**Background**

Schools teach flight, gearing and control with craft that pupils build themselves. We need a hexacopter kit for lessons. The school owns it, flies it, and pays for every repair. About 3,000 kits a year are planned.

**Goals**

- Carry 20 g of pupils' experiments on top.
- With that load, lift at least 1.3 times the total weight at nominal voltage.
- Fly for 0.11 hours (about 6½ minutes) per charge.
- Pupils assemble the kit with hand tools, without glue or soldering. Electrical parts may arrive with their connectors fitted.
- Any damaged part can be replaced on its own. Exchanging the part that carries one rotor should take no more than fifteen minutes.
- The frame also takes four rotors, evenly spaced, for lessons that compare layouts.
- The contents of one kit cost no more than €90.

**Constraints**

- Use is indoors, dry, at 15 to 30 °C.
- Ready to fly with its load, the craft stays under 250 g, the limit of the lightest drone class.
- It is stored assembled, on shelves that give 520 mm across and 120 mm of height.
- Supply is 3.7 V nominal, to suit the schools' single-cell lithium chargers. Flight power is 22 W.
- In level flight, a flat wall must touch the craft before it touches a propeller, from every heading. The propellers must stay clear when the craft leans on the wall at 25° of tilt.
- A blocked propeller must lead to a stop of all rotors within one second.
- Experiments are built from the schools' existing parts, which have 3.2 mm holes at 8 mm pitch.
- The craft takes a micro USB lead for programming and a three-pin servo plug at 2.54 mm pitch.

## Design

**Lift from one small cell**

I start with mass, because everything else follows from it. My first estimate is 168 g with the battery. Adding up the groups gives more: motors 34 g, pods 16, rotors 19, guards 16, plates 46, legs and cradle 17, electronics 13, nylon fasteners 7, battery and band 20. That is 188 g, and I size on it. With the load the craft weighs 0.208 × 9.81 = 2.04 N, so each rotor hovers at 0.34 N.

The simplest drive is a propeller straight on the motor shaft, and a small brushed motor then turns one of about 60 mm. The ideal hover power is T × √(T / 2ρA), which gives 2.4 W per rotor and 14.4 W for six. Out of 22 W, that asks for 65% from battery to air, more than I expect from small brushed motors and small blades. A 135 mm propeller needs 1.07 W, or 6.4 W for six. So I take the large propeller and gear the motor down.

Brushless motors would last longer, but each needs a three-phase driver. At €90 a kit I choose brushed coreless motors, 8.5 × 20 mm, each with one transistor. Their brushes wear, so each motor has to come out on its own.

A 10-tooth pinion drives a 51-tooth gear, a ratio of 5.1. I estimate that full throttle takes 5 mN·m at each rotor. The motor gives 0.77 mN·m per ampere, so 1.55 A yields 0.77 × 1.55 × 5.1 = 6.1 mN·m before losses. The controller holds each motor to 2.2 A, which leaves about 7.4 mN·m after losses.

The rotors stand 150 mm from the centre and therefore 150 mm from each other, with 15 mm between the propeller circles. The shelf would allow 170 mm arms and 153 mm propellers. That saves about 12% of the ideal power, but the same arm would bend 1.7 times as far, so I stay at 150 mm. Neighbouring rotors turn opposite ways so that their torques cancel.

**Arms that a school can replace**

A one-piece frame would have fewer screws, but one crash would scrap all of it. I use six identical arms on a ring. The ring has 24 holes at 15° steps, so arms fit at 60° or at 90°.

The worst regular load is 0.6 N of thrust on a full battery. In the arm, the weakest section lies at the inner end of the arm's cable slot, where 13.5 mm of width remains: 0.6 × 98.5 / (13.5 × 1.5² / 6) = 12 MPa. Across its holes the ring takes 6 × 0.6 × 104.4 / (2π) = 60 N·mm, or 60 / (9.1 × 1.5² / 6) = 18 MPa. Glass-epoxy breaks near 350 MPa, far off even with both stresses tripled by the notches, so stiffness decides. Taking 14 mm of width throughout and 20 GPa, the rotor axis rises 0.6 × 104.4³ / (3 × 20,000 × 3.94) = 2.9 mm on a rigid ring. The ring's own twist, about 60 × 46 / (20,000 × 3.46) = 0.04 rad, adds some 4 mm. On a rigid ring, a flat ABS arm of the same size would rise about 26 mm. Ribs could cure that, but would need a large mould. Ring, arms and deck are therefore FR4, drilled and routed as a circuit-board shop does it, with no mould to pay for. Ring and arms are 1.5 mm thick and the deck is 1 mm. Routing asks only for rounded inside corners.

**The drive as one unit**

An ABS pod holds the motor, two bearings and the gears, so moulded sizes set the gear centres at 9.18 mm. It hangs in the arm's fork on two pegs and two screws. At 18,000 pods a year a mould pays. Three ribs grip the motor can; I estimate 40 N to push it home. A slot in the floor lets tweezers push it out again.

The bearings are 2 × 5 × 2.5 mm, with centres 15.8 mm apart on a stainless shaft. An acetal gear is pressed on below and an acetal stem above. Both stop on the shaft's ground ends, which leaves 0.4 mm of end float and keeps the pressing force out of the balls. If they were closed behind those ends, a bad bearing or pod could only be changed by forcing one of them off. So each has a 1 mm hole there, through which a 0.9 mm pin punch from the kit pushes the shaft out. The shaft's end face is 1.5 mm across, so a ring 0.25 mm wide is left to stop on. Indoors the gear cage can stay open. The pinion is nylon. The propellers are moulded polypropylene in two hands, each keyed on its stem and held by one screw.

**Walls and fingers**

A full hoop round each propeller guards best, but neighbouring hoops would have to fit into the 15 mm between propellers. A flat wall can only reach a rotor within 30° of its arm's direction, or 45° with four arms, so a rail that covers about 40° each way is enough. It stands roughly 8 mm outside the blade tips on three spokes, moulded in polypropylene with two pegs for the fork.

Leaning on a wall at 25°, the craft pushes with 2.04 × tan 25° = 0.95 N. I estimate that about 2 N bends the rail into the propeller, so a faster bump can still jam it. Fingers can also get in between the rotors. For low mass I leave the jam to the controller, which then drops the craft; the buyer has yet to be asked about that. The fingers I can't leave to it. A cage round each propeller would cost mass and thrust, and by the cautious lift estimate in the check the craft could weigh only 1.2 × 0.208 / 1.3 = 0.192 kg, less than it does without cages. So the instructions must demand a closed net round the flying space, with everyone outside and clear of it from before the rotors start until they stand still. The net hangs in the room and isn't part of the kit or the model. Whether every school can hang one is a question for the buyer.

**Standing, and carrying the battery**

Moulded legs would need another large tool. I build the legs from 6 mm polypropylene tube with a 0.3 mm wall, cut to length and pushed onto moulded ABS elbows and plugs. A 51 mm upright buckles at about π² × 1,300 × 21.9 / 51² = 108 N, against a craft of 2 N. Ten short tubes of one length serve the legs, the deck posts and the battery cradle.

The 800 mAh battery lies in a tray under the hub, within 1 mm of the centre line. Its cradle hangs from one side of the ring, which leaves the other side open for sliding the battery in. The price is a frame that could swivel; the tray ties its two halves together. The deck stands above the controller on two posts and is narrow enough for a USB lead to come down beside it.

**Current and cables**

Six motors at their limit draw 13.2 A, about 14 A with the electronics, so the battery plug is a 15 A type. It sits outside the ring's edge, where fingers can pull it, and it is the only isolator. Each motor's leads are 170 mm long. They pass round the arm's edge, weave between the leg's uprights and rise through the arm's slot to a keyed socket. The controller stands on four rubber grommets, with a spacer inside each to take the screw.

**Building and mending**

Bearings go into the pod first, then the geared shaft from below, the stem, and the motor with its pinion. Pod, guard and leg go on the arm, and the arms go on the ring. Controller, posts, cradle, deck, tray and battery follow. Propellers are fitted after a direction test, with the battery unplugged again, and its plug goes in last. Both hands of motor and propeller fit every pod, so that test matters: seen from above, rotors 1, 3 and 5 turn anticlockwise.

To change an arm, a pupil unplugs the battery and one motor and undoes eight screws: two at the ring, two at the leg, two at the pod and two at the guard.

To change a bearing, a pupil pushes the shaft out from that bearing's side, because its balls take the push. From above, the propeller comes off first. With a bad pod a good bearing takes the push, and may have to be changed too.

**Check against the brief**

- Width: met, 458 mm over the guards against 520.
- Height: met, 105.3 mm over the deck's screw heads against 120.
- Mass: met by the sum above, 208 g with load against 250.
- 20 g load and lift: to be tested. I estimate 0.49 N per rotor at 3.7 V, so 6 × 0.49 / 2.04 = 1.44. A more cautious blade estimate gives only 1.2, which would miss 1.3. One rotor must be measured in its guard before moulds are cut. If it falls short, larger propellers on longer arms, a lighter craft or both must make up the lift.
- Flight time: missed once a reserve is kept. Power: to be tested. At 22 W, 0.8 Ah × 3.7 V lasts 0.135 h against 0.11. With the usual fifth of the charge left in to spare the cell, that is 0.108 h, a miss, so the pack must grow to at least 820 mAh or the power fall.
- Wall first: met in level flight, since even 45° off its arm the rail reaches 78 mm from the rotor axis and the blades 67.5. Leaning at 25°: to be tested, 0.95 N against an estimated 2 N.
- Blocked propeller: to be tested. The controller is to stop all rotors after 0.5 s at the current limit.
- Six or four rotors: met, both fit the ring's holes.
- 3.7 V supply, 8 mm grid, micro USB and servo plug: met, with a single 3.7 V cell, 3.2 mm deck holes 8 mm apart, a type B socket and three pins at 2.54 mm.
- Hand tools, no glue or soldering: to be tested. Nothing is glued, and the controller, motors and battery come wired, but pupils still have to try pressing the gear and stem onto the shaft's knurls.
- Separate replacement: missed. Sockets soldered to the controller can't be changed singly. Plates, tubes, guards, propellers and motors with their pinions can. Inside the drive, a pin pushes the shaft out of gear and stem; whether their bores still grip when pressed on again, and whether a good bearing survives the push, has to be tested. Would the buyer count a controller with its sockets, and a motor with its pinion, as one part?
- Fifteen minutes for an arm: to be tested.
- Indoor use: motor heat to be tested. I estimate a can near 60 °C in hover, and the pod softens at about 90 °C.
- €90: not costed. Brushed motors, routed plates and cut tube serve it, but all contents, hand controller included, must be priced before release.

design.py (build123d, millimetres) builds the pieces and their assembly, and ends with product, the parts list, where each made piece names the folder of its shop programs. Its other words: bodies: what moves as one, the first standing still; joins: how the copies of a body hold; joints: a tree, each at 0 in the pose drawn; flexible: thin and springy; couples: gears, screws, belts and cables; cables: drawn only; order: each copy with the way it comes from, and how far; show: about six seconds of the product at work; in_place: wound, tied or threaded where it sits; carries: the load of its use; yearly: how many are made in a year; spec: the ratings, loads, sizes and flows of such a product; drives: what moves each axis; tools: tool points with their payload; balances: it walks, flies, swims or balances; tolerances: datums, sizes and fits that matter, by piece. Part 1 of 2:

FILE: design.py
"""Educational hexacopter kit: six geared rotors on flat arms round a ring hub."""
import math

from build123d import *


UP = (Align.CENTER, Align.CENTER, Align.MIN)
DOWN = (Align.CENTER, Align.CENTER, Align.MAX)
DRAFT, BLEND_R = 0.6, 0.4  # moulded walls and their inside corners

# Layout
ROTORS = 6
ROTOR_R = 150  # hub centre to rotor axis
FIRST_ARM = 270  # its rotor turns anticlockwise; the hands alternate from there, so that the torques cancel evenly
HUB_TURN = 30  # board, deck and cradle lie along two opposite arms
BLADE_ANGLES = (77, 107, 51, 167, 17, 133)
GRID = 8  # hole pitch of the kit
HOLE_D = 3.2
PLATE_T = 1.5  # glass-epoxy: the core of a 1.6 board, without its copper
INSIDE_R = 1.2  # routed inside corners

# Nylon fasteners
THREAD_D, THREAD_PITCH = 3, 0.5
HEAD_D, HEAD_H = 5.6, 2.4
SHORT_SCREW, LONG_SCREW, STUD_L = 8, 12, 12
NUT_AF, NUT_H = 5.5, 2.4

# Tubes and their fittings
TUBE_D, TUBE_WALL = 6, 0.3
LEG_TUBE, CRADLE_TUBE, SHORT_TUBE = 51, 28, 25.4
SHANK_D = TUBE_D - 2 * TUBE_WALL + 0.2  # over the ribs, which push the thin tube out of round
RIB_T, SHANK_TIP = 1.3, 1.2
PLUG_HEAD, PLUG_SHANK = 6.4, 12.2
PLUG_BOSS_D, PLUG_BOSS_L = 4.6, 4  # carries the thread on into the shank
PLUG_THREAD, PLUG_HOLE = 8, 9.2
TAP_DRILL = THREAD_D - THREAD_PITCH
LEG_SPAN = 4 * GRID
ELBOW_R, ELBOW_SHANK = (LEG_SPAN - SHORT_TUBE) / 2, 8.8

# Heights above the floor
FOOT_Z = TUBE_D / 2
ARM_Z = FOOT_Z + ELBOW_R + LEG_TUBE + PLUG_HEAD  # underside of the arms, top of the ring
ARM_TOP = ARM_Z + PLATE_T
RING_Z = ARM_Z - PLATE_T
DECK_Z = ARM_Z + 2 * PLUG_HEAD + SHORT_TUBE
CRADLE_Z = RING_Z - PLUG_HEAD - CRADLE_TUBE - ELBOW_R

# Hub ring
RING_R, RING_BORE_R = 52, 39.7
RING_HOLE_R, RING_HOLES = 46, 24  # takes four or six arms
TAB_R, TAB_ANGLE, TAB_HOLE_R = 32.3, 43, 36
TAB_HOLE_X = math.sqrt(TAB_HOLE_R**2 - GRID**2)
LUG_W = 7.4
BOARD_PITCH = 42

# Arm, along x from the hub centre
ROOT_X = RING_HOLE_R * math.cos(math.pi / RING_HOLES)
ROOT_Y = RING_HOLE_R * math.sin(math.pi / RING_HOLES)
ARM_ROOT, ARM_WAIST = (37, 12), (117, 6.8)
SLOT_IN, SLOT_OUT, SLOT_R = (51.5, 4.3), (70.4, 3.3), 1.5
LEG_X = 78.6
POD_SCREW_X = (118.4, 128.4)
POD_PEG_X = (123.4, 133.3)
FORK_R, FORK_END = 6.3, (157, 7)
EYE_X, EYE_Y, FORK_TIP_R = 7.2, 13.9, 3.6  # from the rotor axis

# Deck
DECK_T, DECK_W, DECK_END_R, DECK_COLUMNS = 1, 24.5, 40.2, 7

# Spur stage: teeth
MODULE, PINION_TEETH, GEAR_TEETH = 0.3, 10, 51
PRESSURE_ANGLE, SHIFT, BACKLASH, TOOTH_ROOT_R = 20, 0.4, 0.06, 0.08
CENTRES = MODULE * (PINION_TEETH + GEAR_TEETH) / 2 + 0.03  # opened, so that the teeth neither bottom nor lose each other at +-0.1
RATIO = GEAR_TEETH / PINION_TEETH

# Pod: origin on the rotor axis, at the arm's underside
POD_TOP, SLEEVE_FOOT, TOWER_FOOT = 13.6, -7.3, -5
SLEEVE_D, TOWER_D, WAIST_R = 10.8, 7, 0.8
NOTCH_W, NOTCH_DEPTH = 3.6, 6.5
CAGE_R, CAGE_WALL, CAGE_H, CAGE_DRAFT = 11.1, 1.1, 4.7, 1.5
STRUT_T, STRUT_RIB, STRUT_TOP = 1.3, 0.8, -1.8
TONGUE_W, TONGUE_T, TONGUE_END = 6.4, 4.3, 115.6
POD_PEG_D, TONGUE_CORE_D = 3, 3.4
POD_FLOOR, PINION_WAY_D, TOWER_BORE = 1, 4.4, 4.2
SLEEVE_MOUTH_D, SLEEVE_DRAFT = 9, 0.5
# three pointed ribs with straight crests: the first sets the centre distance, and the other two crush while the wall springs; 40 N push the can home
MOTOR_RIBS = ((0, 0.01), (100, 0.06), (-100, 0.06))  # degrees from the tower, and how far the crest stands into the can
MOTOR_SEAT_L, MOTOR_RIB_ANGLE, MOTOR_RIB_LAND, MOTOR_RIB_LEAD = 12, 60, 0.05, 2  # the crests end under the notch and spare its root
EJECT_SLOT = (7.4, 2.4)  # tweezers push the can out by its face, beside the pinion
LEAD_IN = 0.3

# Coreless motor 8.5 x 20
MOTOR_D, MOTOR_L, MOTOR_CAP_D, MOTOR_CAP_T = 8.5, 20, 7.2, 1.5
MOTOR_SHAFT_D, MOTOR_SHAFT_OUT, MOTOR_NOSE_D = 1, 5, 3
MOTOR_LEAD_L = 170  # reaches its socket from any arm
MOTOR_Z = SLEEVE_FOOT + POD_FLOOR

# Rotor shaft, bearings and gears
BEARING_BORE, BEARING_D, BEARING_W = 2, 5, 2.5  # MR52ZZ
BEARING_RACE_D, BEARING_GRIP, BEARING_SUNK = 3, 0.06, 0.3  # the fit only centres them: gear and stem keep them in
BALL_ROW_R, BALL_D, BEARING_EDGE = 1.7, 0.8, 0.1
END_FLOAT = 0.4  # gear and stem are pressed until the shaft's ground ends meet the floors of their bores; 0.15 to 0.7 at the limits
SHAFT_D, KNURL_D, KNURL_L, KNURL_GRIP = 1.99, 1.8, 4.5, 0.1
KNURL_BORE_BAND = (-0.045, 0.045)  # the bores of gear and stem grip the knurl at either limit
SHAFT_STEP = (0.1, 0.3)  # the cone up to the journal, from the face of each hub
PUSH_HOLE_D = 1  # through the floors of both bores: a 0.9 punch pushes the shaft out, and the rim of its end still has a stop
SHAFT_L = POD_TOP - BEARING_SUNK - TOWER_FOOT + END_FLOAT  # from gear to stem
SHAFT_Z = TOWER_FOOT - END_FLOAT
NOSE_D = 3.4  # bears on the inner ring alone
GEAR_W, GEAR_WEB, GEAR_RIM_D, GEAR_HUB_H = 2, 1, 12.5, 5.4
GEAR_WINDOW_D, GEAR_WINDOW_R = 2.8, 4.2
PINION_W, PINION_Z = 3.4, -11.1
PINION_BORE, PINION_RELIEF_D, PINION_FLUTE_D = 0.9, 1.1, 0.6  # three lands between flutes crush on the motor shaft and spare the hub

# Stem and propeller
STEM_D, STEM_H, STEM_NOSE, STEM_WEB = 5.6, 11.8, 0.6, 2.4
SPIGOT_D, SPIGOT_AF, SPIGOT_H, SPIGOT_PLAY = 4.4, 3.4, 1.5, 0.1  # keys the propeller, so that its screw carries no torque
TAPPING_D, TAPPING_PITCH, TAPPING_PILOT_D = 1.7, 0.6, 1.35  # screws of propellers and guards
PROP_SCREW_L, PROP_HOLE_D = 5, 1.9
STEM_Z = SHAFT_Z + SHAFT_L
PROP_R, PROP_HUB_D, PROP_HUB_H, PROP_RECESS_D, PROP_RECESS = 67.5, 6.4, 4.2, 3.6, 1.6
PROP_Z = STEM_Z + STEM_H + PROP_HUB_H  # top of the hub
BLADE_LEADING = ((10, -6), (PROP_R - 1.2, -4.3))
BLADE_TRAILING = ((PROP_R - 1.2, 8.7), (10, 11.7), (2, 6))
BLADE_TIP_R = 3.5
BLADE_ANGLE = (15, 10)  # at root and tip
BLADE_T = (1, 0.9)  # at root and tip
AEROFOIL = ((0, 0.4), (0.02, 0.68), (0.06, 0.85), (0.15, 0.96), (0.3, 1), (0.5, 0.98), (0.7, 0.92), (0.85, 0.83), (0.94, 0.74), (0.98, 0.6), (1, 0.4))  # thickness along the chord; the edges are as fine as the mould fills
BLADE_CAMBER, BLADE_BLEND, BLADE_REACH, BLADE_STEP = 0.016, 7, 70, 5

# Guard: origin on the rotor axis, on top of the arm
ROD_W, ROD_BACK, ROD_CORNER, ROD_FLANK = 2.9, 1.3, 0.5, 9  # round inside, flat outside
SPOKE_Z = ROD_BACK
SPOKE_ANGLE, SPOKE_OFFSET, SPOKE_RUN = 35, 8.5, 50.3
SPOKE_BEND_R, SPOKE_LEAN = 26.7, 4
RAIL_Z = 32.1
TEE_R, TEE_W, TEE_T, TEE_RUN_OUT = 3.5, 3.15, 1.7, 9
WINDOW_LEAN, CORNER_WEB_TOP = 3, 29.6  # the windows' edges lean, and a thin web fills each spoke out to them
GROOVE_W, GROOVE_DEPTH, GROOVE_TOP, GROOVE_START = 1.3, 1, 27.3, 63
BASE_H, EYE_R, EYE_HOLE_D, EYE_FLOOR = 2.9, 3.3, 2.9, 1.5
INNER_BOW, OUTER_BOW, BOW_GAP_ANGLE, BOW_GAP_R = (11.4, 13.3), (16.5, 18.8), 48, 0.5
GUARD_PEG_D, GUARD_PEG_L = HOLE_D - 0.06, PLATE_T - 0.2  # shorter than the thinnest sheet, so that the screw clamps the fork
GUARD_SCREW_L, GUARD_FLANGE_D, GUARD_FLANGE_T, GUARD_HEAD_D, GUARD_HEAD_H = 3, 4.5, 0.4, 3, 1  # from below

# Flight controller, in the hub's directions
BOARD_W, BOARD_T, BOARD_CORNER = 51, 1.6, 4
SPACER_D, SPACER_L = 4, 6  # inside each damper: the screw is tightened on it
DAMPER_D, DAMPER_NECK_D, DAMPER_H = 6.3, 5, (SPACER_L - BOARD_T) / 2  # a grommet, whose neck lies in the board
BOARD_Z = ARM_Z + DAMPER_H
BOARD_TOP = BOARD_Z + BOARD_T
SOCKET_AT = ((-15.5, -21), (15.5, -21), (22, 0), (15.5, 21), (-15.5, 21), (-22, 0))  # by rotor
SOCKET_W, SOCKET_L, SOCKET_H, SOCKET_WALL, SOCKET_PITCH = 3.2, 4.25, 4.7, 0.45, 1.25  # PicoBlade 53047
SOCKET_TURNS = [180 * (x < 0) for x, _ in SOCKET_AT]  # housing and footprint alike: the key faces outward
SOCKET_PINS_X, SOCKET_PLUS_Y = -0.45, SOCKET_PITCH / 2  # in each socket: pin 1 is the battery's plus
MOTOR_PLUG_H, SOCKET_FLOOR, PLUG_GRIP = 4, 1.2, 0.04  # plugs hold by friction
HEADER_PITCH, HEADER_PIN = 2.54, 0.64
PORT_AT, PORT_H, SERVO_AT = (-9.1, -4.1), 8.5, (14.9, -0.5)
USB_AT, USB_W, USB_T, USB_H, USB_SHELL = (0.5, 22), 7.5, 2.45, 5.3, 0.3  # micro USB, type B
BUTTON_AT, BUTTON_BODY, BUTTON_CAP = (-5.2, 16.9), (4.2, 3.2, 1.7), (2.1, 0.8)
CHIP_AT = (0, 7.7)  # LQFP-64
POWER_AT, POWER_PITCH, POWER_HOLE_D = (1.5, -21.6), 5, 1.8  # the pigtail is soldered in here, plus toward -x
RECEIVER_AT, RECEIVER_BODY = (-2, -13), (12, 10, 2.4)  # under the board
AERIAL_D, AERIAL_L, AERIAL_LEAN = 0.8, 31, 40  # a quarter-wave wire that stands down from the board's planes and leans away from the pack

# XT30 on the pigtail, tied under the ring's rear edge with its plug outside
POWER_L, POWER_W, POWER_H, POWER_WALL, POWER_PLUG_H, POWER_MATE = 10.2, 5.2, 10.5, 0.6, 8, 6
POWER_Z, POWER_LEAD_D, POWER_BEND_R = RING_Z - POWER_W / 2, 1.8, 6
TIE_W, TIE_T, TIE_HEAD = 2.5, 1, (5, 4.7, 3.6)

# Battery in its tray on the cradle
CELL_L, CELL_W, CELL_H, CELL_EDGE_R = 42, 25, 9, 2
TRAY_T, TRAY_H, TRAY_PLAY, TRAY_DRAFT = 0.8, 5, 0.3, 1
TRAY_L, TRAY_W = (size + 2 * (TRAY_PLAY + TRAY_T + 0.1) for size in (CELL_L, CELL_W))
TRAY_RIB_T, TRAY_RIB_H, TRAY_SADDLE_Y = 1, 5, -18  # the middle rib is clamped between the plugs; the saddle straddles both tubes
TRAY_RISE, TRAY_BLEND_R = TUBE_D / 2 + 0.5, 0.3  # from the tubes' axes to the floor; at the ribs' roots
TRAY_Z = CRADLE_Z + TRAY_RISE
CELL_Z = TRAY_Z + TRAY_T
STRAP_W, STRAP_T = 8, 0.6


def polar(r, angle):
    return r * math.cos(math.radians(angle)), r * math.sin(math.radians(angle))


def taper(height, angle=DRAFT):
    return height * math.tan(math.radians(angle))


def nearest(shapes, *points):
    return [shapes.sort_by_distance(Vector(*p))[0] for p in points]


def both_sides(points):
    return [*points, *[(x, -y) for x, y in reversed(points)]]


# ---------------------------------------------------------------- routed plates
def ring_holes():
    arms = [polar(RING_HOLE_R, (k + 0.5) * 360 / RING_HOLES) for k in range(RING_HOLES)]
    tabs = [Vector(x, y).rotate(Axis.Z, a) for a in range(0, 360, 90) for x, y in ((TAB_HOLE_X, -GRID), (TAB_HOLE_R, 0), (TAB_HOLE_X, GRID))]
    lugs = [polar(r, a) for a in range(45, 360, 90) for r in (BOARD_PITCH / math.sqrt(2), TAB_HOLE_R)]
    return arms + [(p.X, p.Y) for p in tabs] + lugs


def ring_outline():
    with BuildSketch() as tab:
        Polygon((0, 0), polar(RING_R, -TAB_ANGLE / 2), polar(RING_R, TAB_ANGLE / 2), align=None)
        Circle(TAB_R, mode=Mode.SUBTRACT)
    lug_r = BOARD_PITCH / math.sqrt(2)
    with BuildSketch() as window:
        Circle(RING_BORE_R)
        with PolarLocations(0, 4):
            add(tab.sketch, mode=Mode.SUBTRACT)
        with PolarLocations(RING_HOLE_R, 4, 45):
            SlotCenterToCenter(2 * (RING_HOLE_R - lug_r), LUG_W, mode=Mode.SUBTRACT)
        fillet([v for v in window.vertices() if math.hypot(v.X, v.Y) > TAB_R - 0.01], INSIDE_R)
    with BuildSketch() as outline:
        Circle(RING_R)
        add(window.sketch, mode=Mode.SUBTRACT)
    return outline.sketch


def make_hub_ring():
    with BuildPart() as ring:
        extrude(ring_outline(), PLATE_T, dir=(0, 0, 1))
        with Locations(*ring_holes()):
            Hole(HOLE_D / 2)
    return ring.part


def arm_holes():
    row = [LEG_X + k * GRID for k in range(LEG_SPAN // GRID + 1)] + [*POD_SCREW_X, *POD_PEG_X]
    return [(x, 0) for x in row] + both_sides([(ROOT_X, ROOT_Y), (ROTOR_R + EYE_X, EYE_Y)])


def arm_outline():
    eye_x, motor_x = ROTOR_R + EYE_X, ROTOR_R - CENTRES
    shoulder = (eye_x, EYE_Y - 1.2)
    tip_x, tip_y = polar(FORK_TIP_R, -35)
    with BuildSketch() as slot:
        Polygon(*both_sides([SLOT_OUT, SLOT_IN]), align=None)
        fillet(slot.vertices(), SLOT_R)
    with BuildSketch() as outline:
        with BuildLine():
            fork = [(motor_x, FORK_R), FORK_END, (eye_x + tip_x, EYE_Y + tip_y), shoulder, ARM_WAIST, ARM_ROOT]
            Polyline(*both_sides(fork))
            ThreePointArc((motor_x, -FORK_R), (motor_x - FORK_R, 0), (motor_x, FORK_R))
        make_face()
        with Locations(*both_sides([(eye_x, EYE_Y)])):
            Circle(FORK_TIP_R)
        Circle(RING_BORE_R, mode=Mode.SUBTRACT)
        fillet(nearest(outline.vertices(), *both_sides([(eye_x - FORK_TIP_R, shoulder[1]), FORK_END])), INSIDE_R)
        fillet(nearest(outline.vertices(), *both_sides([ARM_WAIST])), 4 * GRID)
        fillet(nearest(outline.vertices(), *both_sides([ARM_ROOT])), INSIDE_R / 2)
        add(slot.sketch, mode=Mode.SUBTRACT)
    return outline.sketch


def make_arm():
    with BuildPart() as arm:
        extrude(arm_outline(), PLATE_T, dir=(0, 0, 1))
        with Locations(*arm_holes()):
            Hole(HOLE_D / 2)
    return arm.part


def deck_holes():
    grid = [((k - DECK_COLUMNS // 2) * GRID, y) for k in range(DECK_COLUMNS) for y in (-GRID, 0, GRID)]
    return grid + [(s * x, y) for s in (-1, 1) for x, y in ((TAB_HOLE_X, -GRID), (TAB_HOLE_R, 0), (TAB_HOLE_X, GRID))]


def deck_outline():
    with BuildSketch() as outline:
        Circle(DECK_END_R)
        Rectangle(3 * DECK_END_R, DECK_W, mode=Mode.INTERSECT)
        fillet([v for v in outline.vertices() if abs(v.Y) > 1], 1.5)
    return outline.sketch


def make_deck():
    with BuildPart() as deck:
        extrude(deck_outline(), DECK_T, dir=(0, 0, 1))
        with Locations(*deck_holes()):
            Hole(HOLE_D / 2)
    return deck.part


# ---------------------------------------------------------------- tubes and fittings
def tube(length):
    with BuildPart() as straw:
        with BuildSketch():
            Circle(TUBE_D / 2)
            Circle(TUBE_D / 2 - TUBE_WALL, mode=Mode.SUBTRACT)
        extrude(amount=length)
    return straw.part


def make_leg_tube():
    return tube(LEG_TUBE)


def make_cradle_tube():
    return tube(CRADLE_TUBE)


def make_short_tube():
    return tube(SHORT_TUBE)


def rib_cross():
    with BuildSketch() as cross:
        Rectangle(2 * TUBE_D, RIB_T)
        Rectangle(RIB_T, 2 * TUBE_D)
        fillet([v for v in cross.vertices() if math.hypot(v.X, v.Y) < RIB_T], BLEND_R)
        Circle(TUBE_D / 2, mode=Mode.INTERSECT)
    return cross.sketch


def ribbed_shank(length):
    """Four ribs that grip the bore of a tube, with a rounded lead-in."""
    with BuildPart() as shank:
        Cylinder(SHANK_D / 2, length, align=UP)
        fillet(shank.edges().sort_by(Axis.Z)[-1], SHANK_TIP)
        extrude(rib_cross(), length, dir=(0, 0, 1), mode=Mode.INTERSECT)
    return shank.part


def plug_body():
    with BuildPart() as plug:
        Cylinder(TUBE_D / 2, PLUG_HEAD, align=UP)
        with Locations((0, 0, PLUG_HEAD)):
            add(ribbed_shank(PLUG_SHANK))
            Cylinder(PLUG_BOSS_D / 2, PLUG_BOSS_L, align=UP)
    return plug.part


def make_tube_plug():
    with BuildPart() as plug:
        add(plug_body())
        Cylinder(TAP_DRILL / 2, PLUG_HOLE, align=UP, mode=Mode.SUBTRACT)
        Cylinder(THREAD_D / 2, PLUG_THREAD, align=UP, mode=Mode.SUBTRACT)
    return plug.part


def make_elbow():
    """Shanks along +x and +z; the origin is where their axes meet."""
    with BuildPart() as elbow:
        revolve(Pos(0, 0, ELBOW_R) * rib_cross(), Axis((ELBOW_R, 0, ELBOW_R), (0, -1, 0)), 90)
        with Locations(Pos(0, 0, ELBOW_R), Pos(ELBOW_R, 0, 0) * Rot(0, 90, 0)):
            add(ribbed_shank(ELBOW_SHANK))
    return elbow.part


# ---------------------------------------------------------------- drive pod
def pod_section(z):
    """Motor sleeve and bearing tower at height z, with their draft."""
    grow = taper(POD_TOP - z)
    sleeve_r, tower_r, waist_r = SLEEVE_D / 2 + grow, TOWER_D / 2 + grow, WAIST_R - grow
    a, b = sleeve_r + waist_r, tower_r + waist_r
    x = (a * a - b * b - CENTRES**2) / (2 * CENTRES)
    waist = Vector(x, math.sqrt(b * b - x * x))
    motor = Vector(-CENTRES, 0)
    on_tower, on_sleeve = waist * (tower_r / b), motor + (waist - motor) * (sleeve_r / a)
    with BuildSketch(Plane.XY.offset(z)) as section:
        with BuildLine():
            low = lambda p: (p.X, -p.Y)
            ThreePointArc(low(on_tower), (tower_r, 0), on_tower)
            ThreePointArc(on_tower, (x, waist.Y - waist_r), on_sleeve)
            ThreePointArc(on_sleeve, (-CENTRES - sleeve_r, 0), low(on_sleeve))
            ThreePointArc(low(on_sleeve), (x, waist_r - waist.Y), low(on_tower))
        make_face()
    return section.sketch


def cage_section(z, inset):
    """The pear-shaped line round gear and pinion."""
    big, small = CAGE_R - inset, SLEEVE_D / 2 + taper(POD_TOP - SLEEVE_FOOT) - inset
    angle = 90 + math.degrees(math.asin((big - small) / CENTRES))
    (ax, ay), (bx, by) = polar(big, angle), polar(small, angle)
    with BuildSketch(Plane.XY.offset(z)) as section:
        with BuildLine():
            ThreePointArc((ax, -ay), (big, 0), (ax, ay))
            Line((ax, ay), (bx - CENTRES, by))
            ThreePointArc((bx - CENTRES, by), (-CENTRES - small, 0), (bx - CENTRES, -by))
            Line((bx - CENTRES, -by), (ax, -ay))
        make_face()
    return section.sketch


STRUT_ANGLES = (-90, 0, 90)
STRUT_UNDER = ((TOWER_D / 2 - 0.5, TOWER_FOOT), (TOWER_D / 2 + 1, TOWER_FOOT), (CAGE_R - CAGE_WALL - 0.6, SLEEVE_FOOT))


def motor_rib(crest_r):
    root_r = SLEEVE_MOUTH_D / 2 + 0.1
    with BuildPart() as rib:
        with BuildSketch():
            Polygon(*both_sides([(root_r, MOTOR_RIB_LAND / 2 + taper(root_r - crest_r, MOTOR_RIB_ANGLE / 2)), (crest_r, MOTOR_RIB_LAND / 2)]), align=None)
        extrude(amount=MOTOR_SEAT_L + MOTOR_RIB_LEAD, dir=(0, 0, 1))
        with BuildSketch(Plane.XZ):  # lead-in
            Polygon((crest_r, MOTOR_SEAT_L), (root_r, MOTOR_SEAT_L + MOTOR_RIB_LEAD), (crest_r, MOTOR_SEAT_L + MOTOR_RIB_LEAD), align=None)
        extrude(amount=1, both=True, mode=Mode.SUBTRACT)
    return rib.part


def make_pod():
    cage_foot, tongue_x = SLEEVE_FOOT - CAGE_H, TONGUE_END - ROTOR_R
    rib_r = CAGE_R + STRUT_RIB
    with BuildPart() as strut:
        with BuildSketch(Plane.XZ):
            Polygon(*STRUT_UNDER, (CAGE_R - CAGE_WALL / 2, SLEEVE_FOOT), (CAGE_R - CAGE_WALL / 2, cage_foot - 0.3), (rib_r - 0.1, cage_foot - 0.3),
                    (rib_r, SLEEVE_FOOT), (rib_r - 0.2, SLEEVE_FOOT + 0.8), (STRUT_UNDER[0][0], STRUT_TOP), align=None)
        extrude(amount=STRUT_T, both=True)
        with BuildSketch(Plane.YZ):
            Polygon(*[(side * (STRUT_T / 2 - taper(abs(z - SLEEVE_FOOT), 1)), z) for side, z in
                      ((1, cage_foot - 1), (1, SLEEVE_FOOT), (1, 0), (-1, 0), (-1, SLEEVE_FOOT), (-1, cage_foot - 1))], align=None)
        extrude(amount=rib_r, dir=(1, 0, 0), mode=Mode.INTERSECT)
    motor_ribs = [Rot(0, 0, angle) * motor_rib(MOTOR_D / 2 - grip) for angle, grip in MOTOR_RIBS]
    with BuildPart() as pod:
        # sleeve and tower
        loft([pod_section(SLEEVE_FOOT), pod_section(POD_TOP)], ruled=True)
        with BuildSketch(Plane.XY.offset(SLEEVE_FOOT)):
            Circle(TOWER_D / 2 + 1.6)
            with Locations((-CENTRES, 0)):
                Circle(SLEEVE_D / 2 + 0.1, mode=Mode.SUBTRACT)
        extrude(amount=TOWER_FOOT - SLEEVE_FOOT, mode=Mode.SUBTRACT)
        # gear cage on three struts
        with BuildPart() as cage:
            loft([cage_section(cage_foot, taper(CAGE_H, CAGE_DRAFT)), cage_section(SLEEVE_FOOT, 0)], ruled=True)
            loft([cage_section(cage_foot, CAGE_WALL), cage_section(SLEEVE_FOOT, CAGE_WALL + taper(CAGE_H, CAGE_DRAFT))], ruled=True, mode=Mode.SUBTRACT)
        with Locations(*[Rot(0, 0, a) for a in STRUT_ANGLES]):
            add(strut.part)
        # tongue with two pegs and two screw holes
        with BuildSketch():
            with Locations((tongue_x, 0)):
                Rectangle(-CENTRES - tongue_x, TONGUE_W, align=(Align.MIN, Align.CENTER))
        extrude(amount=-TONGUE_T, taper=DRAFT)
        fillet(pod.edges(Select.NEW), BLEND_R)
        with Locations(*[(x - ROTOR_R, 0, 0) for x in POD_PEG_X]):
            Cylinder(POD_PEG_D / 2, PLATE_T, align=UP)
        chamfer([e for e in pod.edges().filter_by(GeomType.CIRCLE) if abs(e.arc_center.Z - PLATE_T) < 0.01], LEAD_IN / 2)
        with Locations(*[(x - ROTOR_R, 0, -TONGUE_T) for x in POD_SCREW_X]):
            Cone(HOLE_D / 2 + taper(TONGUE_T), HOLE_D / 2, TONGUE_T, align=UP, mode=Mode.SUBTRACT)
        with Locations(*[(x - ROTOR_R, 0, -TONGUE_T) for x in (POD_PEG_X[0], POD_PEG_X[1] - 0.4)]):  # cored from below
            Cone(TONGUE_CORE_D / 2 - 0.3, TONGUE_CORE_D / 2 - 0.4, TONGUE_T - 1.2, align=UP, mode=Mode.SUBTRACT)
        fillet(pod.edges(Select.LAST).group_by(Axis.Z)[-1], BLEND_R)
        # motor seat, with a floor to stop on and a notch for the leads
        with Locations((-CENTRES, 0, MOTOR_Z)):
            Cone(SLEEVE_MOUTH_D / 2 - taper(POD_TOP - MOTOR_Z, SLEEVE_DRAFT), SLEEVE_MOUTH_D / 2, POD_TOP - MOTOR_Z, align=UP, mode=Mode.SUBTRACT)
            fillet(pod.edges(Select.LAST).filter_by(GeomType.CIRCLE).group_by(Axis.Z)[0], BLEND_R - 0.1)  # clears the can's rounded edge
            Hole(PINION_WAY_D / 2, POD_FLOOR)
            add(motor_ribs)
        with BuildSketch(Plane.XY.offset(MOTOR_Z)):
            with Locations((-CENTRES, 0)):
                SlotOverall(*EJECT_SLOT, rotation=90)
        extrude(amount=-POD_FLOOR, mode=Mode.SUBTRACT)
        with BuildSketch(Plane.YZ.offset(-CENTRES)):
            Polygon(*[(s * (NOTCH_W / 2 - taper(d, 1)), POD_TOP - d) for s, d in ((1, 0), (-1, 0), (-1, NOTCH_DEPTH), (1, NOTCH_DEPTH))], align=None)
        extrude(amount=-SLEEVE_D, mode=Mode.SUBTRACT)
        # a bearing seat at each end of the tower
        r, upper, lower = (BEARING_D - BEARING_GRIP) / 2, POD_TOP - BEARING_SUNK - BEARING_W, TOWER_FOOT + BEARING_W
        with BuildSketch(Plane.XZ) as bore:
            Polygon((0, TOWER_FOOT), (r + LEAD_IN, TOWER_FOOT), (r, TOWER_FOOT + LEAD_IN), (r, lower), (TOWER_BORE / 2, lower),
                    (TOWER_BORE / 2 - taper(upper - lower), upper), (r, upper), (r, POD_TOP - LEAD_IN), (STEM_D / 2 + 0.1, POD_TOP), (0, POD_TOP), align=None)
            fillet(nearest(bore.vertices(), (r, lower), (r, upper)), BEARING_EDGE)
        revolve(axis=Axis.Z, mode=Mode.SUBTRACT)
    return pod.part


def spur_outline(teeth, shift, thinned=0.0, dedendum=1.25):
    """Involute teeth, the first on +x."""
    alpha, pitch_r = math.radians(PRESSURE_ANGLE), MODULE * teeth / 2
    base_r, tip_r, root_r = pitch_r * math.cos(alpha), pitch_r + MODULE * (1 + shift), pitch_r - MODULE * (dedendum - shift)
    thickness = MODULE * (math.pi / 2 + 2 * shift * math.tan(alpha)) - thinned
    involute = lambda a: math.tan(a) - a
    half = lambda r: math.degrees(thickness / (2 * pitch_r) + involute(alpha) - involute(math.acos(min(base_r / r, 1))))
    start = max(base_r, root_r + 1.1 * TOOTH_ROOT_R)
    radii = (start, (start + tip_r) / 2, tip_r)
    with BuildSketch() as outline:
        with BuildLine():
            for k in range(teeth):
                at, step = k * 360 / teeth, 360 / teeth
                for side in (-1, 1):
                    ThreePointArc(*[polar(r, at + side * half(r)) for r in radii])
                Line(polar(tip_r, at - half(tip_r)), polar(tip_r, at + half(tip_r)))
                FilletPolyline(*[polar(r, a) for r, a in ((start, at + half(start)), (root_r, at + half(start)),
                                                          (root_r, at + step - half(start)), (start, at + step - half(start)))], radius=TOOTH_ROOT_R)
        make_face()
    return outline.sketch


def make_rotor_gear():
    with BuildPart() as gear:
        extrude(spur_outline(GEAR_TEETH, -SHIFT, BACKLASH), GEAR_W, dir=(0, 0, 1))
        with Locations((0, 0, GEAR_WEB)):
            Cylinder(GEAR_RIM_D / 2, GEAR_W, align=UP, mode=Mode.SUBTRACT)
            Cone(NOSE_D / 2 + 0.25, NOSE_D / 2, GEAR_HUB_H - GEAR_WEB, align=UP)
        fillet([e for e in gear.edges().filter_by(GeomType.CIRCLE) if abs(e.arc_center.Z - GEAR_WEB) < 0.01], BLEND_R)
        with PolarLocations(GEAR_WINDOW_R, 4):
            Hole(GEAR_WINDOW_D / 2)
        with Locations((0, 0, GEAR_HUB_H)):
            CounterSinkHole((KNURL_D - KNURL_GRIP) / 2, KNURL_D / 2 + 0.05, KNURL_L, counter_sink_angle=40)  # the shaft stops on its floor
        Hole(PUSH_HOLE_D / 2)
    return gear.part


def make_pinion():
    with BuildPart() as pinion:
        extrude(spur_outline(PINION_TEETH, SHIFT), PINION_W, dir=(0, 0, 1))
        with BuildSketch():
            Circle(PINION_BORE / 2)
            with PolarLocations((PINION_RELIEF_D - PINION_FLUTE_D) / 2, 3):
                Circle(PINION_FLUTE_D / 2)
        extrude(amount=PINION_W, mode=Mode.SUBTRACT)
        with Locations((0, 0, PINION_W)):
            Cone(PINION_BORE / 2 - 0.02, PINION_RELIEF_D / 2 + 0.03, LEAD_IN, align=DOWN, mode=Mode.SUBTRACT)
    return pinion.part


def shaft_profile():
    """Radius and height; the gear's hub ends at z = 0 and both thin ends are knurled."""
    end = [(0, -KNURL_L), (KNURL_D / 2 - 0.15, -KNURL_L), (KNURL_D / 2, LEAD_IN - KNURL_L), (KNURL_D / 2, SHAFT_STEP[0]), (SHAFT_D / 2, SHAFT_STEP[1])]
    return end + [(r, SHAFT_L - z) for r, z in reversed(end)]


def make_rotor_shaft():
    with BuildPart() as shaft:
        with BuildSketch(Plane.XZ):
            Polygon(*shaft_profile(), align=None)
        revolve(axis=Axis.Z)
    return shaft.part


def make_stem():
    top, bore_r = STEM_H + SPIGOT_H, (KNURL_D - KNURL_GRIP) / 2
    with BuildPart() as stem:
        with BuildSketch(Plane.XZ):
            Polygon((0, 0), (NOSE_D / 2, 0), (STEM_D / 2 - 0.3, STEM_NOSE), (STEM_D / 2, STEM_NOSE + 0.5), (STEM_D / 2 - taper(STEM_H), STEM_H), (0, STEM_H), align=None)
        revolve(axis=Axis.Z)
        with BuildSketch(Plane.XY.offset(STEM_H)):
            Circle(SPIGOT_D / 2)
            Rectangle(SPIGOT_D, SPIGOT_AF, mode=Mode.INTERSECT)
        extrude(amount=SPIGOT_H)
        chamfer(stem.faces().sort_by(Axis.Z)[-1].edges(), LEAD_IN)
        with Locations((0, 0, top)):
            CounterSinkHole(TAPPING_PILOT_D / 2, TAPPING_D / 2, top - KNURL_L - STEM_WEB, counter_sink_angle=60)
        with Locations(Rot(180, 0, 0)):
            CounterSinkHole(bore_r, KNURL_D / 2 + 0.05, KNURL_L, counter_sink_angle=40)  # the shaft stops on its floor
        Hole(PUSH_HOLE_D / 2)  # on into the propeller screw's hole
    return stem.part


# ---------------------------------------------------------------- propeller
def spanwise(x, root, tip):
    return root + (tip - root) * max(abs(x) - BLADE_LEADING[0][0], 0) / (BLADE_LEADING[1][0] - BLADE_LEADING[0][0])


def blade_edges(x):
    """Leading and trailing edge of the blade on +x."""
    return spanwise(x, BLADE_LEADING[0][1], BLADE_LEADING[1][1]), spanwise(x, BLADE_TRAILING[1][1], BLADE_TRAILING[0][1])


def blade_middle(x, y):
    """The cambered middle surface, twisted about x; its slope crosses over at the hub."""
    slope = spanwise(x, *(taper(1, angle) for angle in BLADE_ANGLE)) - BLADE_CAMBER * sum(blade_edges(x))
    return -BLADE_T[0] / 2 - BLADE_CAMBER * y**2 - slope * y * math.tanh(x / BLADE_BLEND)


def blade_section(x):
    """Back and face at x, a little wider than the plan. Across the hub the aerofoil of one blade runs over into that of the other."""
    lead, trail = blade_edges(x)
    lead, trail = lead - 0.1, trail + 0.1
    share = (1 + math.sin(math.pi / 2 * max(-1, min(1, x / BLADE_LEADING[0][0])))) / 2
    back, face = [], []
    for (along, full), (other_along, other_full) in zip(AEROFOIL, reversed(AEROFOIL)):
        y = share * (lead + (trail - lead) * along) - (1 - share) * (lead + (trail - lead) * other_along)
        half = spanwise(x, *BLADE_T) * (share * full + (1 - share) * other_full) / 2
        back.append((y, blade_middle(x, y) + half))
        face.append((y, blade_middle(x, y) - half))
    return back, face


def blade_sheet(section, reach=BLADE_REACH):
    """The solid through a row of sections, from tip to tip."""
    with BuildPart() as sheet:
        for x in range(-reach, reach + 1, BLADE_STEP):
            with BuildSketch(Plane.YZ.offset(x)):
                with BuildLine():
                    back, face = (add(Edge.make_spline([Vector(p) for p in side], parameters=list(range(len(side))))).edge() for side in section(x))
                    Line(back @ 0, face @ 0)
                    Line(back @ 1, face @ 1)
                make_face()
        loft()
    return sheet.part


def propeller():
    """Turns clockwise, seen from above. The origin is the top of the hub."""
    with BuildSketch(Plane.XY.offset(-2 * PROP_HUB_H)) as plan:
        with BuildLine():
            for s in (1, -1):
                turned = lambda points: [(s * x, s * y) for x, y in points]
                Polyline(*turned([(-BLADE_TRAILING[-1][0], -BLADE_TRAILING[-1][1]), *BLADE_LEADING]))
                ThreePointArc(*turned([BLADE_LEADING[-1], (PROP_R, 2), BLADE_TRAILING[0]]))
                Polyline(*turned(BLADE_TRAILING))
        make_face()
        fillet([v for v in plan.vertices() if abs(v.X) > PROP_R / 2], BLADE_TIP_R)
    with BuildPart() as prop:
        add(blade_sheet(blade_section))
        extrude(plan.sketch, 3 * PROP_HUB_H, dir=(0, 0, 1), mode=Mode.INTERSECT)
        with Locations((0, 0, -PROP_HUB_H)):
            Cone(PROP_HUB_D / 2 - 0.1, PROP_HUB_D / 2, PROP_HUB_H - 0.8, align=UP)
        with BuildSketch(Plane.XY.offset(-PROP_HUB_H)):
            Circle((SPIGOT_D + SPIGOT_PLAY) / 2)
            Rectangle(2 * SPIGOT_D, SPIGOT_AF + SPIGOT_PLAY, mode=Mode.INTERSECT)
        extrude(amount=SPIGOT_H, mode=Mode.SUBTRACT)  # the screw clamps the web on the spigot
        with Locations((0, 0, 1)):
            CounterBoreHole(PROP_HOLE_D / 2, PROP_RECESS_D / 2, PROP_RECESS + 1)
    return prop.part


def make_propeller_cw():
    return propeller()


def make_propeller_ccw():
    with BuildPart() as prop:
        add(propeller())
        mirror(about=Plane.XZ, mode=Mode.REPLACE)
    return prop.part


# ---------------------------------------------------------------- guard
SPOKE_BEND = 90 - SPOKE_LEAN
SPOKE_TOP = Vector(SPOKE_RUN, 0, SPOKE_Z + SPOKE_BEND_R) + Vector(0, 0, -SPOKE_BEND_R).rotate(Axis.Y, -SPOKE_BEND)
SPOKE_RISE = Vector(1, 0, 0).rotate(Axis.Y, -SPOKE_BEND)
KNEE = SPOKE_TOP + SPOKE_RISE * ((RAIL_Z - SPOKE_TOP.Z) / SPOKE_RISE.Z)  # where a spoke's line meets the rail's level
CORNER_RUN = (KNEE - SPOKE_TOP).length
RAIL_R = math.sqrt(KNEE.X**2 + SPOKE_OFFSET**2 - CORNER_RUN**2)
SIDE_SPOKE = Rot(0, 0, SPOKE_ANGLE) * Pos(0, SPOKE_OFFSET, 0)
MIDDLE_SPOKE = Pos(RAIL_R - KNEE.X, 0, 0)
TEE_X, TEE_Z = RAIL_R - ROD_W / 2 + 0.12, RAIL_Z - 1.1 - TEE_R
WINDOW_R = RAIL_R - ROD_W / 2 + 0.17  # at the rail's level


def rod_section(x):
    with BuildSketch(Plane.YZ.offset(x)) as section:
        with Locations((0, SPOKE_Z)):
            Circle(ROD_W / 2)
            Rectangle(ROD_W, ROD_W, align=(Align.CENTER, Align.MAX), mode=Mode.SUBTRACT)
            Trapezoid(ROD_W, ROD_BACK, 90 - ROD_FLANK, align=(Align.CENTER, Align.MIN), rotation=180)
        fillet(section.vertices().group_by(Axis.Y)[0], ROD_CORNER)
    return section.sketch.face()


def spoke(start):
    """Runs level along x, then sweeps up; the bend is cored from outside."""
    bend = Axis((SPOKE_RUN, 0, SPOKE_Z + SPOKE_BEND_R), (0, -1, 0))
    with BuildPart() as groove:
        with BuildSketch(Plane.YZ.offset(SPOKE_RUN)) as section:
            with Locations((0, SPOKE_Z - ROD_BACK - 0.2)):
                Trapezoid(GROOVE_W + 0.1, GROOVE_DEPTH + 0.2, 90 - ROD_FLANK, align=(Align.CENTER, Align.MIN))
            fillet(section.vertices().group_by(Axis.Y)[-1], BLEND_R)
        revolve(axis=bend, revolution_arc=90)
        with Locations((GROOVE_START, 0, GROOVE_TOP)):
            Box(SPOKE_BEND_R, ROD_W, GROOVE_TOP, align=(Align.MIN, Align.CENTER, Align.MAX), mode=Mode.INTERSECT)
    with BuildPart() as rod:
        extrude(rod_section(start), SPOKE_RUN - start, dir=(1, 0, 0))
        revolve(rod_section(SPOKE_RUN), bend, SPOKE_BEND)
        add(groove.part, mode=Mode.SUBTRACT)
    return rod.part, rod_section(SPOKE_RUN).rotate(bend, SPOKE_BEND)


def eye_tangent(apex, side):
    """Where a bow that crosses the x axis at apex runs into the eye: on its inner (1) or outer (-1) side."""
    reach = apex - EYE_X
    bow_r = (reach**2 + EYE_Y**2 - EYE_R**2) / (2 * (reach + side * EYE_R))
    centre = Vector(apex - bow_r, 0)
    return centre + (Vector(EYE_X, EYE_Y) - centre).normalized() * bow_r


def window_cone(top_r):
    """The room inside the windows under the rail: the mould's halves shut on each other along this cone."""
    return Cone(top_r - taper(RAIL_Z, WINDOW_LEAN), top_r, RAIL_Z, align=UP, mode=Mode.PRIVATE)


def window_webs():
    """The tee that blends the middle spoke into the rail, and the run-outs along the spokes, all flush with the windows."""
    foot_z = TEE_Z - TEE_RUN_OUT
    foot_x, foot_y = SPOKE_RUN + math.sqrt(SPOKE_BEND_R**2 - (SPOKE_Z + SPOKE_BEND_R - foot_z)**2) + 0.25, ROD_W / 2 + 0.03
    with BuildPart() as corner:  # on the window's side of a side spoke
        for z, x, back, edge in ((CORNER_WEB_TOP, KNEE.X + 0.4, ROD_W / 4, TEE_W / 2), (foot_z, foot_x, 0, foot_y)):
            with BuildSketch(Plane.XY.offset(z)):
                with Locations((x, -back)):
                    Rectangle(ROD_W, edge - back, align=Align.MAX)
        loft()
    with BuildPart() as webs:
        with BuildSketch(Plane.YZ.offset(TEE_X + TEE_T)):
            with Locations((0, RAIL_Z - 0.4)):
                Rectangle(TEE_W + 2 * TEE_R, TEE_R + 0.7, align=(Align.CENTER, Align.MAX))
            with Locations(*[(s * (TEE_W / 2 + TEE_R), TEE_Z) for s in (1, -1)]):
                Circle(TEE_R, mode=Mode.SUBTRACT)
        extrude(amount=-ROD_W)
        for z, x, edge in ((TEE_Z, TEE_X + TEE_T, TEE_W / 2), (foot_z, foot_x + RAIL_R - KNEE.X, foot_y)):
            with BuildSketch(Plane.XY.offset(z)):
                with Locations((x, 0)):
                    Rectangle(ROD_W, 2 * edge, align=(Align.MAX, Align.CENTER))
        loft()
        add([SIDE_SPOKE * corner.part, mirror(SIDE_SPOKE * corner.part, Plane.XZ, mode=Mode.PRIVATE)])
        add(window_cone(WINDOW_R), mode=Mode.SUBTRACT)
    return webs.part


def make_guard():
    side_spoke, side_end = spoke(math.hypot(EYE_X, EYE_Y) + 0.2)
    middle_spoke, middle_end = spoke(OUTER_BOW[1] - 1.5)
    # the corner that leads a side spoke into the rail
    knee, top = ((SIDE_SPOKE * Pos(p)).position for p in (KNEE, SPOKE_TOP))
    rail_angle = math.degrees(math.atan2(knee.Y, knee.X) - math.atan(CORNER_RUN / RAIL_R))
    rise, run = (knee - top).normalized(), (Vector(*polar(RAIL_R, rail_angle), RAIL_Z) - knee).normalized()
    turn, normal = rise.get_angle(run), rise.cross(run).normalized()
    corner = Axis(top + normal.cross(rise) * (CORNER_RUN / math.tan(math.radians(turn / 2))), normal)
    with BuildPart() as half:
        add(SIDE_SPOKE * side_spoke)
        revolve(SIDE_SPOKE * side_end, corner, turn)
        revolve((SIDE_SPOKE * side_end).rotate(corner, turn), -Axis.Z, rail_angle)
    with BuildSketch() as gap:
        Circle(OUTER_BOW[0])
        Circle(INNER_BOW[1], mode=Mode.SUBTRACT)
        Polygon((0, 0), polar(SPOKE_RUN, -BOW_GAP_ANGLE), polar(SPOKE_RUN, BOW_GAP_ANGLE), align=None, mode=Mode.INTERSECT)
        fillet(gap.vertices(), BOW_GAP_R)
    with BuildPart() as guard:
        # two bows between the eyes
        with BuildSketch():
            with BuildLine():
                inner, outer = eye_tangent(INNER_BOW[0], 1), eye_tangent(OUTER_BOW[1], -1)
                ThreePointArc((inner.X, -inner.Y), (INNER_BOW[0], 0), inner)
                ThreePointArc((outer.X, -outer.Y), (OUTER_BOW[1], 0), outer)
                for s in (1, -1):
                    ThreePointArc((inner.X, s * inner.Y), (EYE_X - 0.6 * EYE_R, s * (EYE_Y + 0.8 * EYE_R)), (outer.X, s * outer.Y))
            make_face()
            add(gap.sketch, mode=Mode.SUBTRACT)
        extrude(amount=BASE_H, dir=(0, 0, 1))
        fillet(guard.faces().sort_by(Axis.Z)[-1].outer_wire().edges(), 0.7)
        fillet(guard.faces().sort_by(Axis.Z)[-1].inner_wires()[0].edges(), BLEND_R)
        # spokes and rail
        add([half.part, mirror(half.part, Plane.XZ, mode=Mode.PRIVATE), MIDDLE_SPOKE * middle_spoke])
        extrude(MIDDLE_SPOKE * middle_end, CORNER_RUN - 0.8, dir=SPOKE_RISE)
        add(window_webs())
        # hollow eyes, each on a peg that takes a screw from below
        eyes = both_sides([(EYE_X, EYE_Y)])
        with Locations(*[(x, y, BASE_H) for x, y in eyes]):
            Hole(EYE_HOLE_D / 2, BASE_H - EYE_FLOOR)
        fillet(guard.edges(Select.LAST).group_by(Axis.Z)[0], BLEND_R)
        with Locations(*eyes):
            Cylinder(GUARD_PEG_D / 2, GUARD_PEG_L, align=DOWN)
        chamfer(guard.edges().group_by(Axis.Z)[0], LEAD_IN)
        with Locations(*[Pos(x, y, -GUARD_PEG_L) * Rot(180, 0, 0) for x, y in eyes]):
            CounterSinkHole(TAPPING_PILOT_D / 2, TAPPING_D / 2, GUARD_PEG_L + BASE_H, counter_sink_angle=60)
    return guard.part


# ---------------------------------------------------------------- battery tray
def tray_rib(notch_d, flank):
    """Stands under the floor, with a notch over each half of the cradle."""
    with BuildPart() as rib:
        with BuildSketch(Plane.XZ):
            Trapezoid(TRAY_W - 2 * TRAY_T, TRAY_RIB_H, flank, align=(Align.CENTER, Align.MIN), rotation=180)
            with Locations(*[(x, -TRAY_RISE) for x in (-GRID, GRID)]):
                Circle(notch_d / 2, mode=Mode.SUBTRACT)
                Trapezoid(notch_d + 2 * taper(TUBE_D, 3), TUBE_D, 87, align=(Align.CENTER, Align.MAX), mode=Mode.SUBTRACT)
        extrude(amount=TRAY_RIB_T, both=True)
        with BuildSketch(Plane.YZ):
            Trapezoid(TRAY_RIB_T, TRAY_RIB_H, 90 - DRAFT, align=(Align.CENTER, Align.MIN), rotation=180)
        extrude(amount=TRAY_W, both=True, mode=Mode.INTERSECT)
    return rib.part


def make_battery_tray():
    """The origin is the middle of the floor's underside."""
    with BuildPart() as tray:
        with BuildSketch():
            RectangleRounded(TRAY_W, TRAY_L, 2 * TRAY_T)
        extrude(amount=TRAY_H, taper=TRAY_DRAFT)
        with BuildSketch(Plane.XY.offset(TRAY_T)):
            RectangleRounded(CELL_W + 2 * TRAY_PLAY, CELL_L + 2 * TRAY_PLAY, TRAY_T)
        extrude(amount=TRAY_H, taper=-TRAY_DRAFT, mode=Mode.SUBTRACT)
        fillet(tray.edges(Select.LAST).group_by(Axis.Z)[0], BLEND_R)
        for y, notch_d, flank in ((0, HOLE_D, 60), (TRAY_SADDLE_Y, TUBE_D + 0.1, 85)):
            add(Pos(0, y) * tray_rib(notch_d, flank))
        fillet([e for wire in tray.faces().filter_by(Plane.XY).sort_by_distance((0, TRAY_L / 4, -1))[0].inner_wires() for e in wire.edges()], TRAY_BLEND_R)
    return tray.part


# ---------------------------------------------------------------- bought parts
def pan_screw(d, length, head_d, head_h, point):
    with BuildPart() as screw:
        Cylinder(head_d / 2, head_h, align=UP)
        fillet(screw.edges().sort_by(Axis.Z)[-1], 0.45 * head_h)
        Cylinder(d / 2, length, align=DOWN)
        chamfer(screw.edges().sort_by(Axis.Z)[0], point)
        for plane in (Plane.XZ, Plane.YZ):
            with BuildSketch(plane):
                with Locations((0, head_h)):
                    Trapezoid(0.55 * head_d, 0.65 * head_h, 55, align=(Align.CENTER, Align.MIN), rotation=180)
            extrude(amount=0.06 * head_d, both=True, mode=Mode.SUBTRACT)
    return screw.part


def make_short_screw():
    return pan_screw(THREAD_D, SHORT_SCREW, HEAD_D, HEAD_H, 0.35)

def make_long_screw():
    return pan_screw(THREAD_D, LONG_SCREW, HEAD_D, HEAD_H, 0.35)


def make_propeller_screw():
    return pan_screw(TAPPING_D, PROP_SCREW_L, 3.2, 1.4, 0.6)


def make_guard_screw():
    with BuildPart() as screw:
        add(pan_screw(TAPPING_D, GUARD_SCREW_L, GUARD_HEAD_D, GUARD_HEAD_H, 0.2))
        Cylinder(GUARD_FLANGE_D / 2, GUARD_FLANGE_T, align=UP)
    return screw.part


def make_stud():
    with BuildPart() as stud:
        Cylinder(THREAD_D / 2, STUD_L, align=DOWN)
        chamfer(stud.edges().filter_by(GeomType.CIRCLE), 0.35)
    return stud.part


def make_nut():
    with BuildPart() as nut:
        Cylinder(NUT_AF / math.sqrt(3) + 0.02, NUT_H, align=UP)
        chamfer(nut.edges().filter_by(GeomType.CIRCLE), 0.4)
        with BuildSketch():
            RegularPolygon(NUT_AF / 2, 6, major_radius=False)
        extrude(amount=NUT_H, mode=Mode.INTERSECT)
        Hole(THREAD_D / 2)
    return nut.part


def make_damper():
    with BuildPart() as damper:
        Cylinder(DAMPER_D / 2, SPACER_L, align=UP)
        fillet(damper.edges().filter_by(GeomType.CIRCLE), 0.3)
        with BuildSketch(Plane.XY.offset(DAMPER_H)):
            Circle(DAMPER_D)
            Circle(DAMPER_NECK_D / 2, mode=Mode.SUBTRACT)
        extrude(amount=BOARD_T, mode=Mode.SUBTRACT)
        Hole(SPACER_D / 2)
    return damper.part


def make_damper_spacer():
    with BuildPart() as spacer:
        Cylinder(SPACER_D / 2, SPACER_L, align=UP)
        Hole(HOLE_D / 2)
    return spacer.part


def make_bearing_inner():
    with BuildPart() as ring:
        Cylinder(BEARING_RACE_D / 2, BEARING_W, align=UP)
        with Locations((0, 0, BEARING_W / 2)):  # raceway
            Torus(BALL_ROW_R, BALL_D / 2 + 0.02, mode=Mode.SUBTRACT)
        Hole(BEARING_BORE / 2)
    return ring.part


def make_bearing_outer():
    with BuildPart() as ring:
        Cylinder(BEARING_D / 2, BEARING_W, align=UP)
        chamfer(ring.edges().filter_by(GeomType.CIRCLE), BEARING_EDGE)
        with Locations((0, 0, 0), (0, 0, BEARING_W)):  # the shields lie below the faces
            Cylinder(TOWER_BORE / 2, 0.5, mode=Mode.SUBTRACT)
        Hole(BEARING_RACE_D / 2 + 0.03)
        with Locations((0, 0, BEARING_W / 2)):  # the row of balls
            Torus(BALL_ROW_R, BALL_D / 2)
    return ring.part


def make_motor_can():
    """The front face lies on z = 0 and the shaft points down."""
    with BuildPart() as can:
        Cylinder(MOTOR_D / 2, MOTOR_L - 0.3, align=UP)
        fillet(can.edges().filter_by(GeomType.CIRCLE), 0.4)
        Cylinder(MOTOR_NOSE_D / 2, 0.5, align=DOWN)
        with Locations((0, 0, MOTOR_L - MOTOR_CAP_T)):
            Cylinder(MOTOR_CAP_D / 2, MOTOR_CAP_T, align=UP, mode=Mode.SUBTRACT)
        Hole(MOTOR_SHAFT_D / 2 + 0.03)
    return can.part


def make_motor_cap():
    with BuildPart() as cap:
        Cylinder(MOTOR_CAP_D / 2, MOTOR_CAP_T, align=DOWN)
        fillet(cap.edges().sort_by(Axis.Z)[-1], 0.2)
    return cap.part


def make_motor_shaft():
    with BuildPart() as shaft:
        with Locations((0, 0, -MOTOR_SHAFT_OUT)):
            Cylinder(MOTOR_SHAFT_D / 2, MOTOR_SHAFT_OUT + MOTOR_L - MOTOR_CAP_T - 0.1, align=UP)
        chamfer(shaft.edges().sort_by(Axis.Z)[0], 0.1)
    return shaft.part


def pin_row(count, pitch):
    return [(0, (k - (count - 1) / 2) * pitch) for k in range(count)]


def make_motor_socket():
    """The low wall on +x takes the plug's key."""
    with BuildPart() as socket:
        Box(SOCKET_W, SOCKET_L, SOCKET_H, align=UP)
        with Locations((0, 0, SOCKET_FLOOR)):
            Box(SOCKET_W - 2 * SOCKET_WALL, SOCKET_L - 2 * SOCKET_WALL, SOCKET_H, align=UP, mode=Mode.SUBTRACT)
        with Locations((SOCKET_W / 2, 0, SOCKET_H)):
            Box(2, SOCKET_L, 2, mode=Mode.SUBTRACT)
        with Locations((-SOCKET_W / 2, 0, SOCKET_H / 2)):
            Box(2 * SOCKET_WALL + 0.2, 0.8, 0.8, mode=Mode.SUBTRACT)
    return socket.part


def make_motor_plug():
    with BuildPart() as plug:
        Box(SOCKET_W - 2 * SOCKET_WALL + PLUG_GRIP, SOCKET_L - 2 * SOCKET_WALL + PLUG_GRIP, MOTOR_PLUG_H, align=UP)
        chamfer(plug.edges().group_by(Axis.Z)[0], 0.2)
        with Locations((0.8, 0, SOCKET_H - SOCKET_FLOOR - 0.9)):
            Box(1.2, SOCKET_L - 2 * SOCKET_WALL - 1, 1.4, align=UP)
    return plug.part


def make_receiver_port():
    with BuildPart() as strip:
        Box(HEADER_PITCH, 3 * HEADER_PITCH, PORT_H, align=UP)
        with BuildSketch(Plane.XY.offset(PORT_H)):
            with Locations(*pin_row(3, HEADER_PITCH)):
                Rectangle(1, 1)
        extrude(amount=-6.5, mode=Mode.SUBTRACT)
    return strip.part


def make_servo_pins():
    with BuildPart() as pins:
        with Locations(*pin_row(3, HEADER_PITCH)):
            Box(HEADER_PIN, HEADER_PIN, PORT_H, align=UP)
    return pins.part


def make_servo_header():
    with BuildPart() as bar:
        with BuildSketch():
            with Locations(*pin_row(3, HEADER_PITCH)):
                Rectangle(HEADER_PITCH, HEADER_PITCH)
                Rectangle(HEADER_PIN, HEADER_PIN, mode=Mode.SUBTRACT)
            with Locations(*[(x, y) for x in (-HEADER_PITCH / 2, HEADER_PITCH / 2) for _, y in pin_row(2, HEADER_PITCH)]):
                Rectangle(0.6, 0.6, rotation=45, mode=Mode.SUBTRACT)
        extrude(amount=HEADER_PITCH)
    return bar.part


def make_usb_socket():
    with BuildPart() as usb:
        with BuildSketch() as shell:
            Rectangle(USB_W, USB_T)
            chamfer(shell.vertices().group_by(Axis.Y)[-1], 0.9)
            fillet(shell.vertices().group_by(Axis.Y)[0], 0.5)
        extrude(amount=USB_H)
        with BuildSketch(Plane.XY.offset(USB_H)) as mouth:
            Rectangle(USB_W - 2 * USB_SHELL, USB_T - 2 * USB_SHELL)
            chamfer(mouth.vertices().group_by(Axis.Y)[-1], 0.75)
            fillet(mouth.vertices().group_by(Axis.Y)[0], 0.2)
            with Locations((0, -0.3)):
                Rectangle(5, 0.6, mode=Mode.SUBTRACT)
        extrude(amount=-3.5, mode=Mode.SUBTRACT)
        with Locations(*[(x, -USB_T / 2, USB_H - 1.6) for x in (-2.2, 2.2)]):
            Box(0.9, 2 * USB_SHELL + 0.1, 1, mode=Mode.SUBTRACT)
    return usb.part


def make_button_body():
    with BuildPart() as body:
        Box(*BUTTON_BODY, align=UP)
        fillet(body.edges().filter_by(Axis.Z), 0.3)
    return body.part


def make_button_cap():
    with BuildPart() as cap:
        Cylinder(BUTTON_CAP[0] / 2, BUTTON_CAP[1], align=UP)
        fillet(cap.edges().sort_by(Axis.Z)[-1], 0.2)
    return cap.part


def power_outline(inset=0.0):
    """One round end and one square end key the battery plug."""
    with BuildSketch() as outline:
        Rectangle(POWER_L - 2 * inset, POWER_W - 2 * inset)
        fillet(outline.vertices().group_by(Axis.X)[-1], POWER_W / 2 - inset - 0.3)
    return outline.sketch


def make_power_socket():
    """The mouth lies on z = 0 and faces -z."""
    with BuildPart() as socket:
        extrude(power_outline(), POWER_H, dir=(0, 0, 1))
        extrude(power_outline(POWER_WALL), POWER_MATE, dir=(0, 0, 1), mode=Mode.SUBTRACT)
    return socket.part


def make_battery_plug():
    with BuildPart() as plug:
        extrude(power_outline(), POWER_PLUG_H, dir=(0, 0, -1))
        extrude(power_outline(POWER_WALL - PLUG_GRIP / 2), POWER_MATE, dir=(0, 0, 1))
        chamfer(plug.faces().sort_by(Axis.Z)[-1].edges(), LEAD_IN)
    return plug.part


def make_cable_tie():
    """Round the power socket and through two holes of the ring; the origin is on the ring's top."""
    loop_h = PLATE_T + POWER_W
    with BuildPart() as tie:
        with BuildSketch(Plane.XZ):
            with Locations((0, -loop_h / 2)):
                RectangleRounded(POWER_L + 2 * TIE_T, loop_h + 2 * TIE_T, TIE_T)
                Rectangle(POWER_L, loop_h, mode=Mode.SUBTRACT)
        extrude(amount=TIE_W / 2, both=True)
        with Locations((-POWER_L / 2 - TIE_T / 2, 0, -loop_h)):
            Box(*TIE_HEAD, align=DOWN)
    return tie.part


def make_receiver():
    with BuildPart() as module:
        Box(*RECEIVER_BODY[:2], 0.8, align=DOWN)
        with Locations((1, 0, 0)):
            Box(RECEIVER_BODY[0] - 4, RECEIVER_BODY[1] - 2, RECEIVER_BODY[2], align=DOWN)
        with Locations(Pos(1.5 - RECEIVER_BODY[0] / 2, 0, -0.4) * Rot(0, AERIAL_LEAN, 0)):
            Cylinder(AERIAL_D / 2, AERIAL_L, align=DOWN)
    return module.part


def make_battery():
    with BuildPart() as cell:
        Box(CELL_W, CELL_L, CELL_H, align=UP)
        fillet(cell.edges().filter_by(Axis.Y), CELL_EDGE_R)
        fillet([e for f in cell.faces().filter_by(Axis.Y) for e in f.edges()], 0.8)
    return cell.part
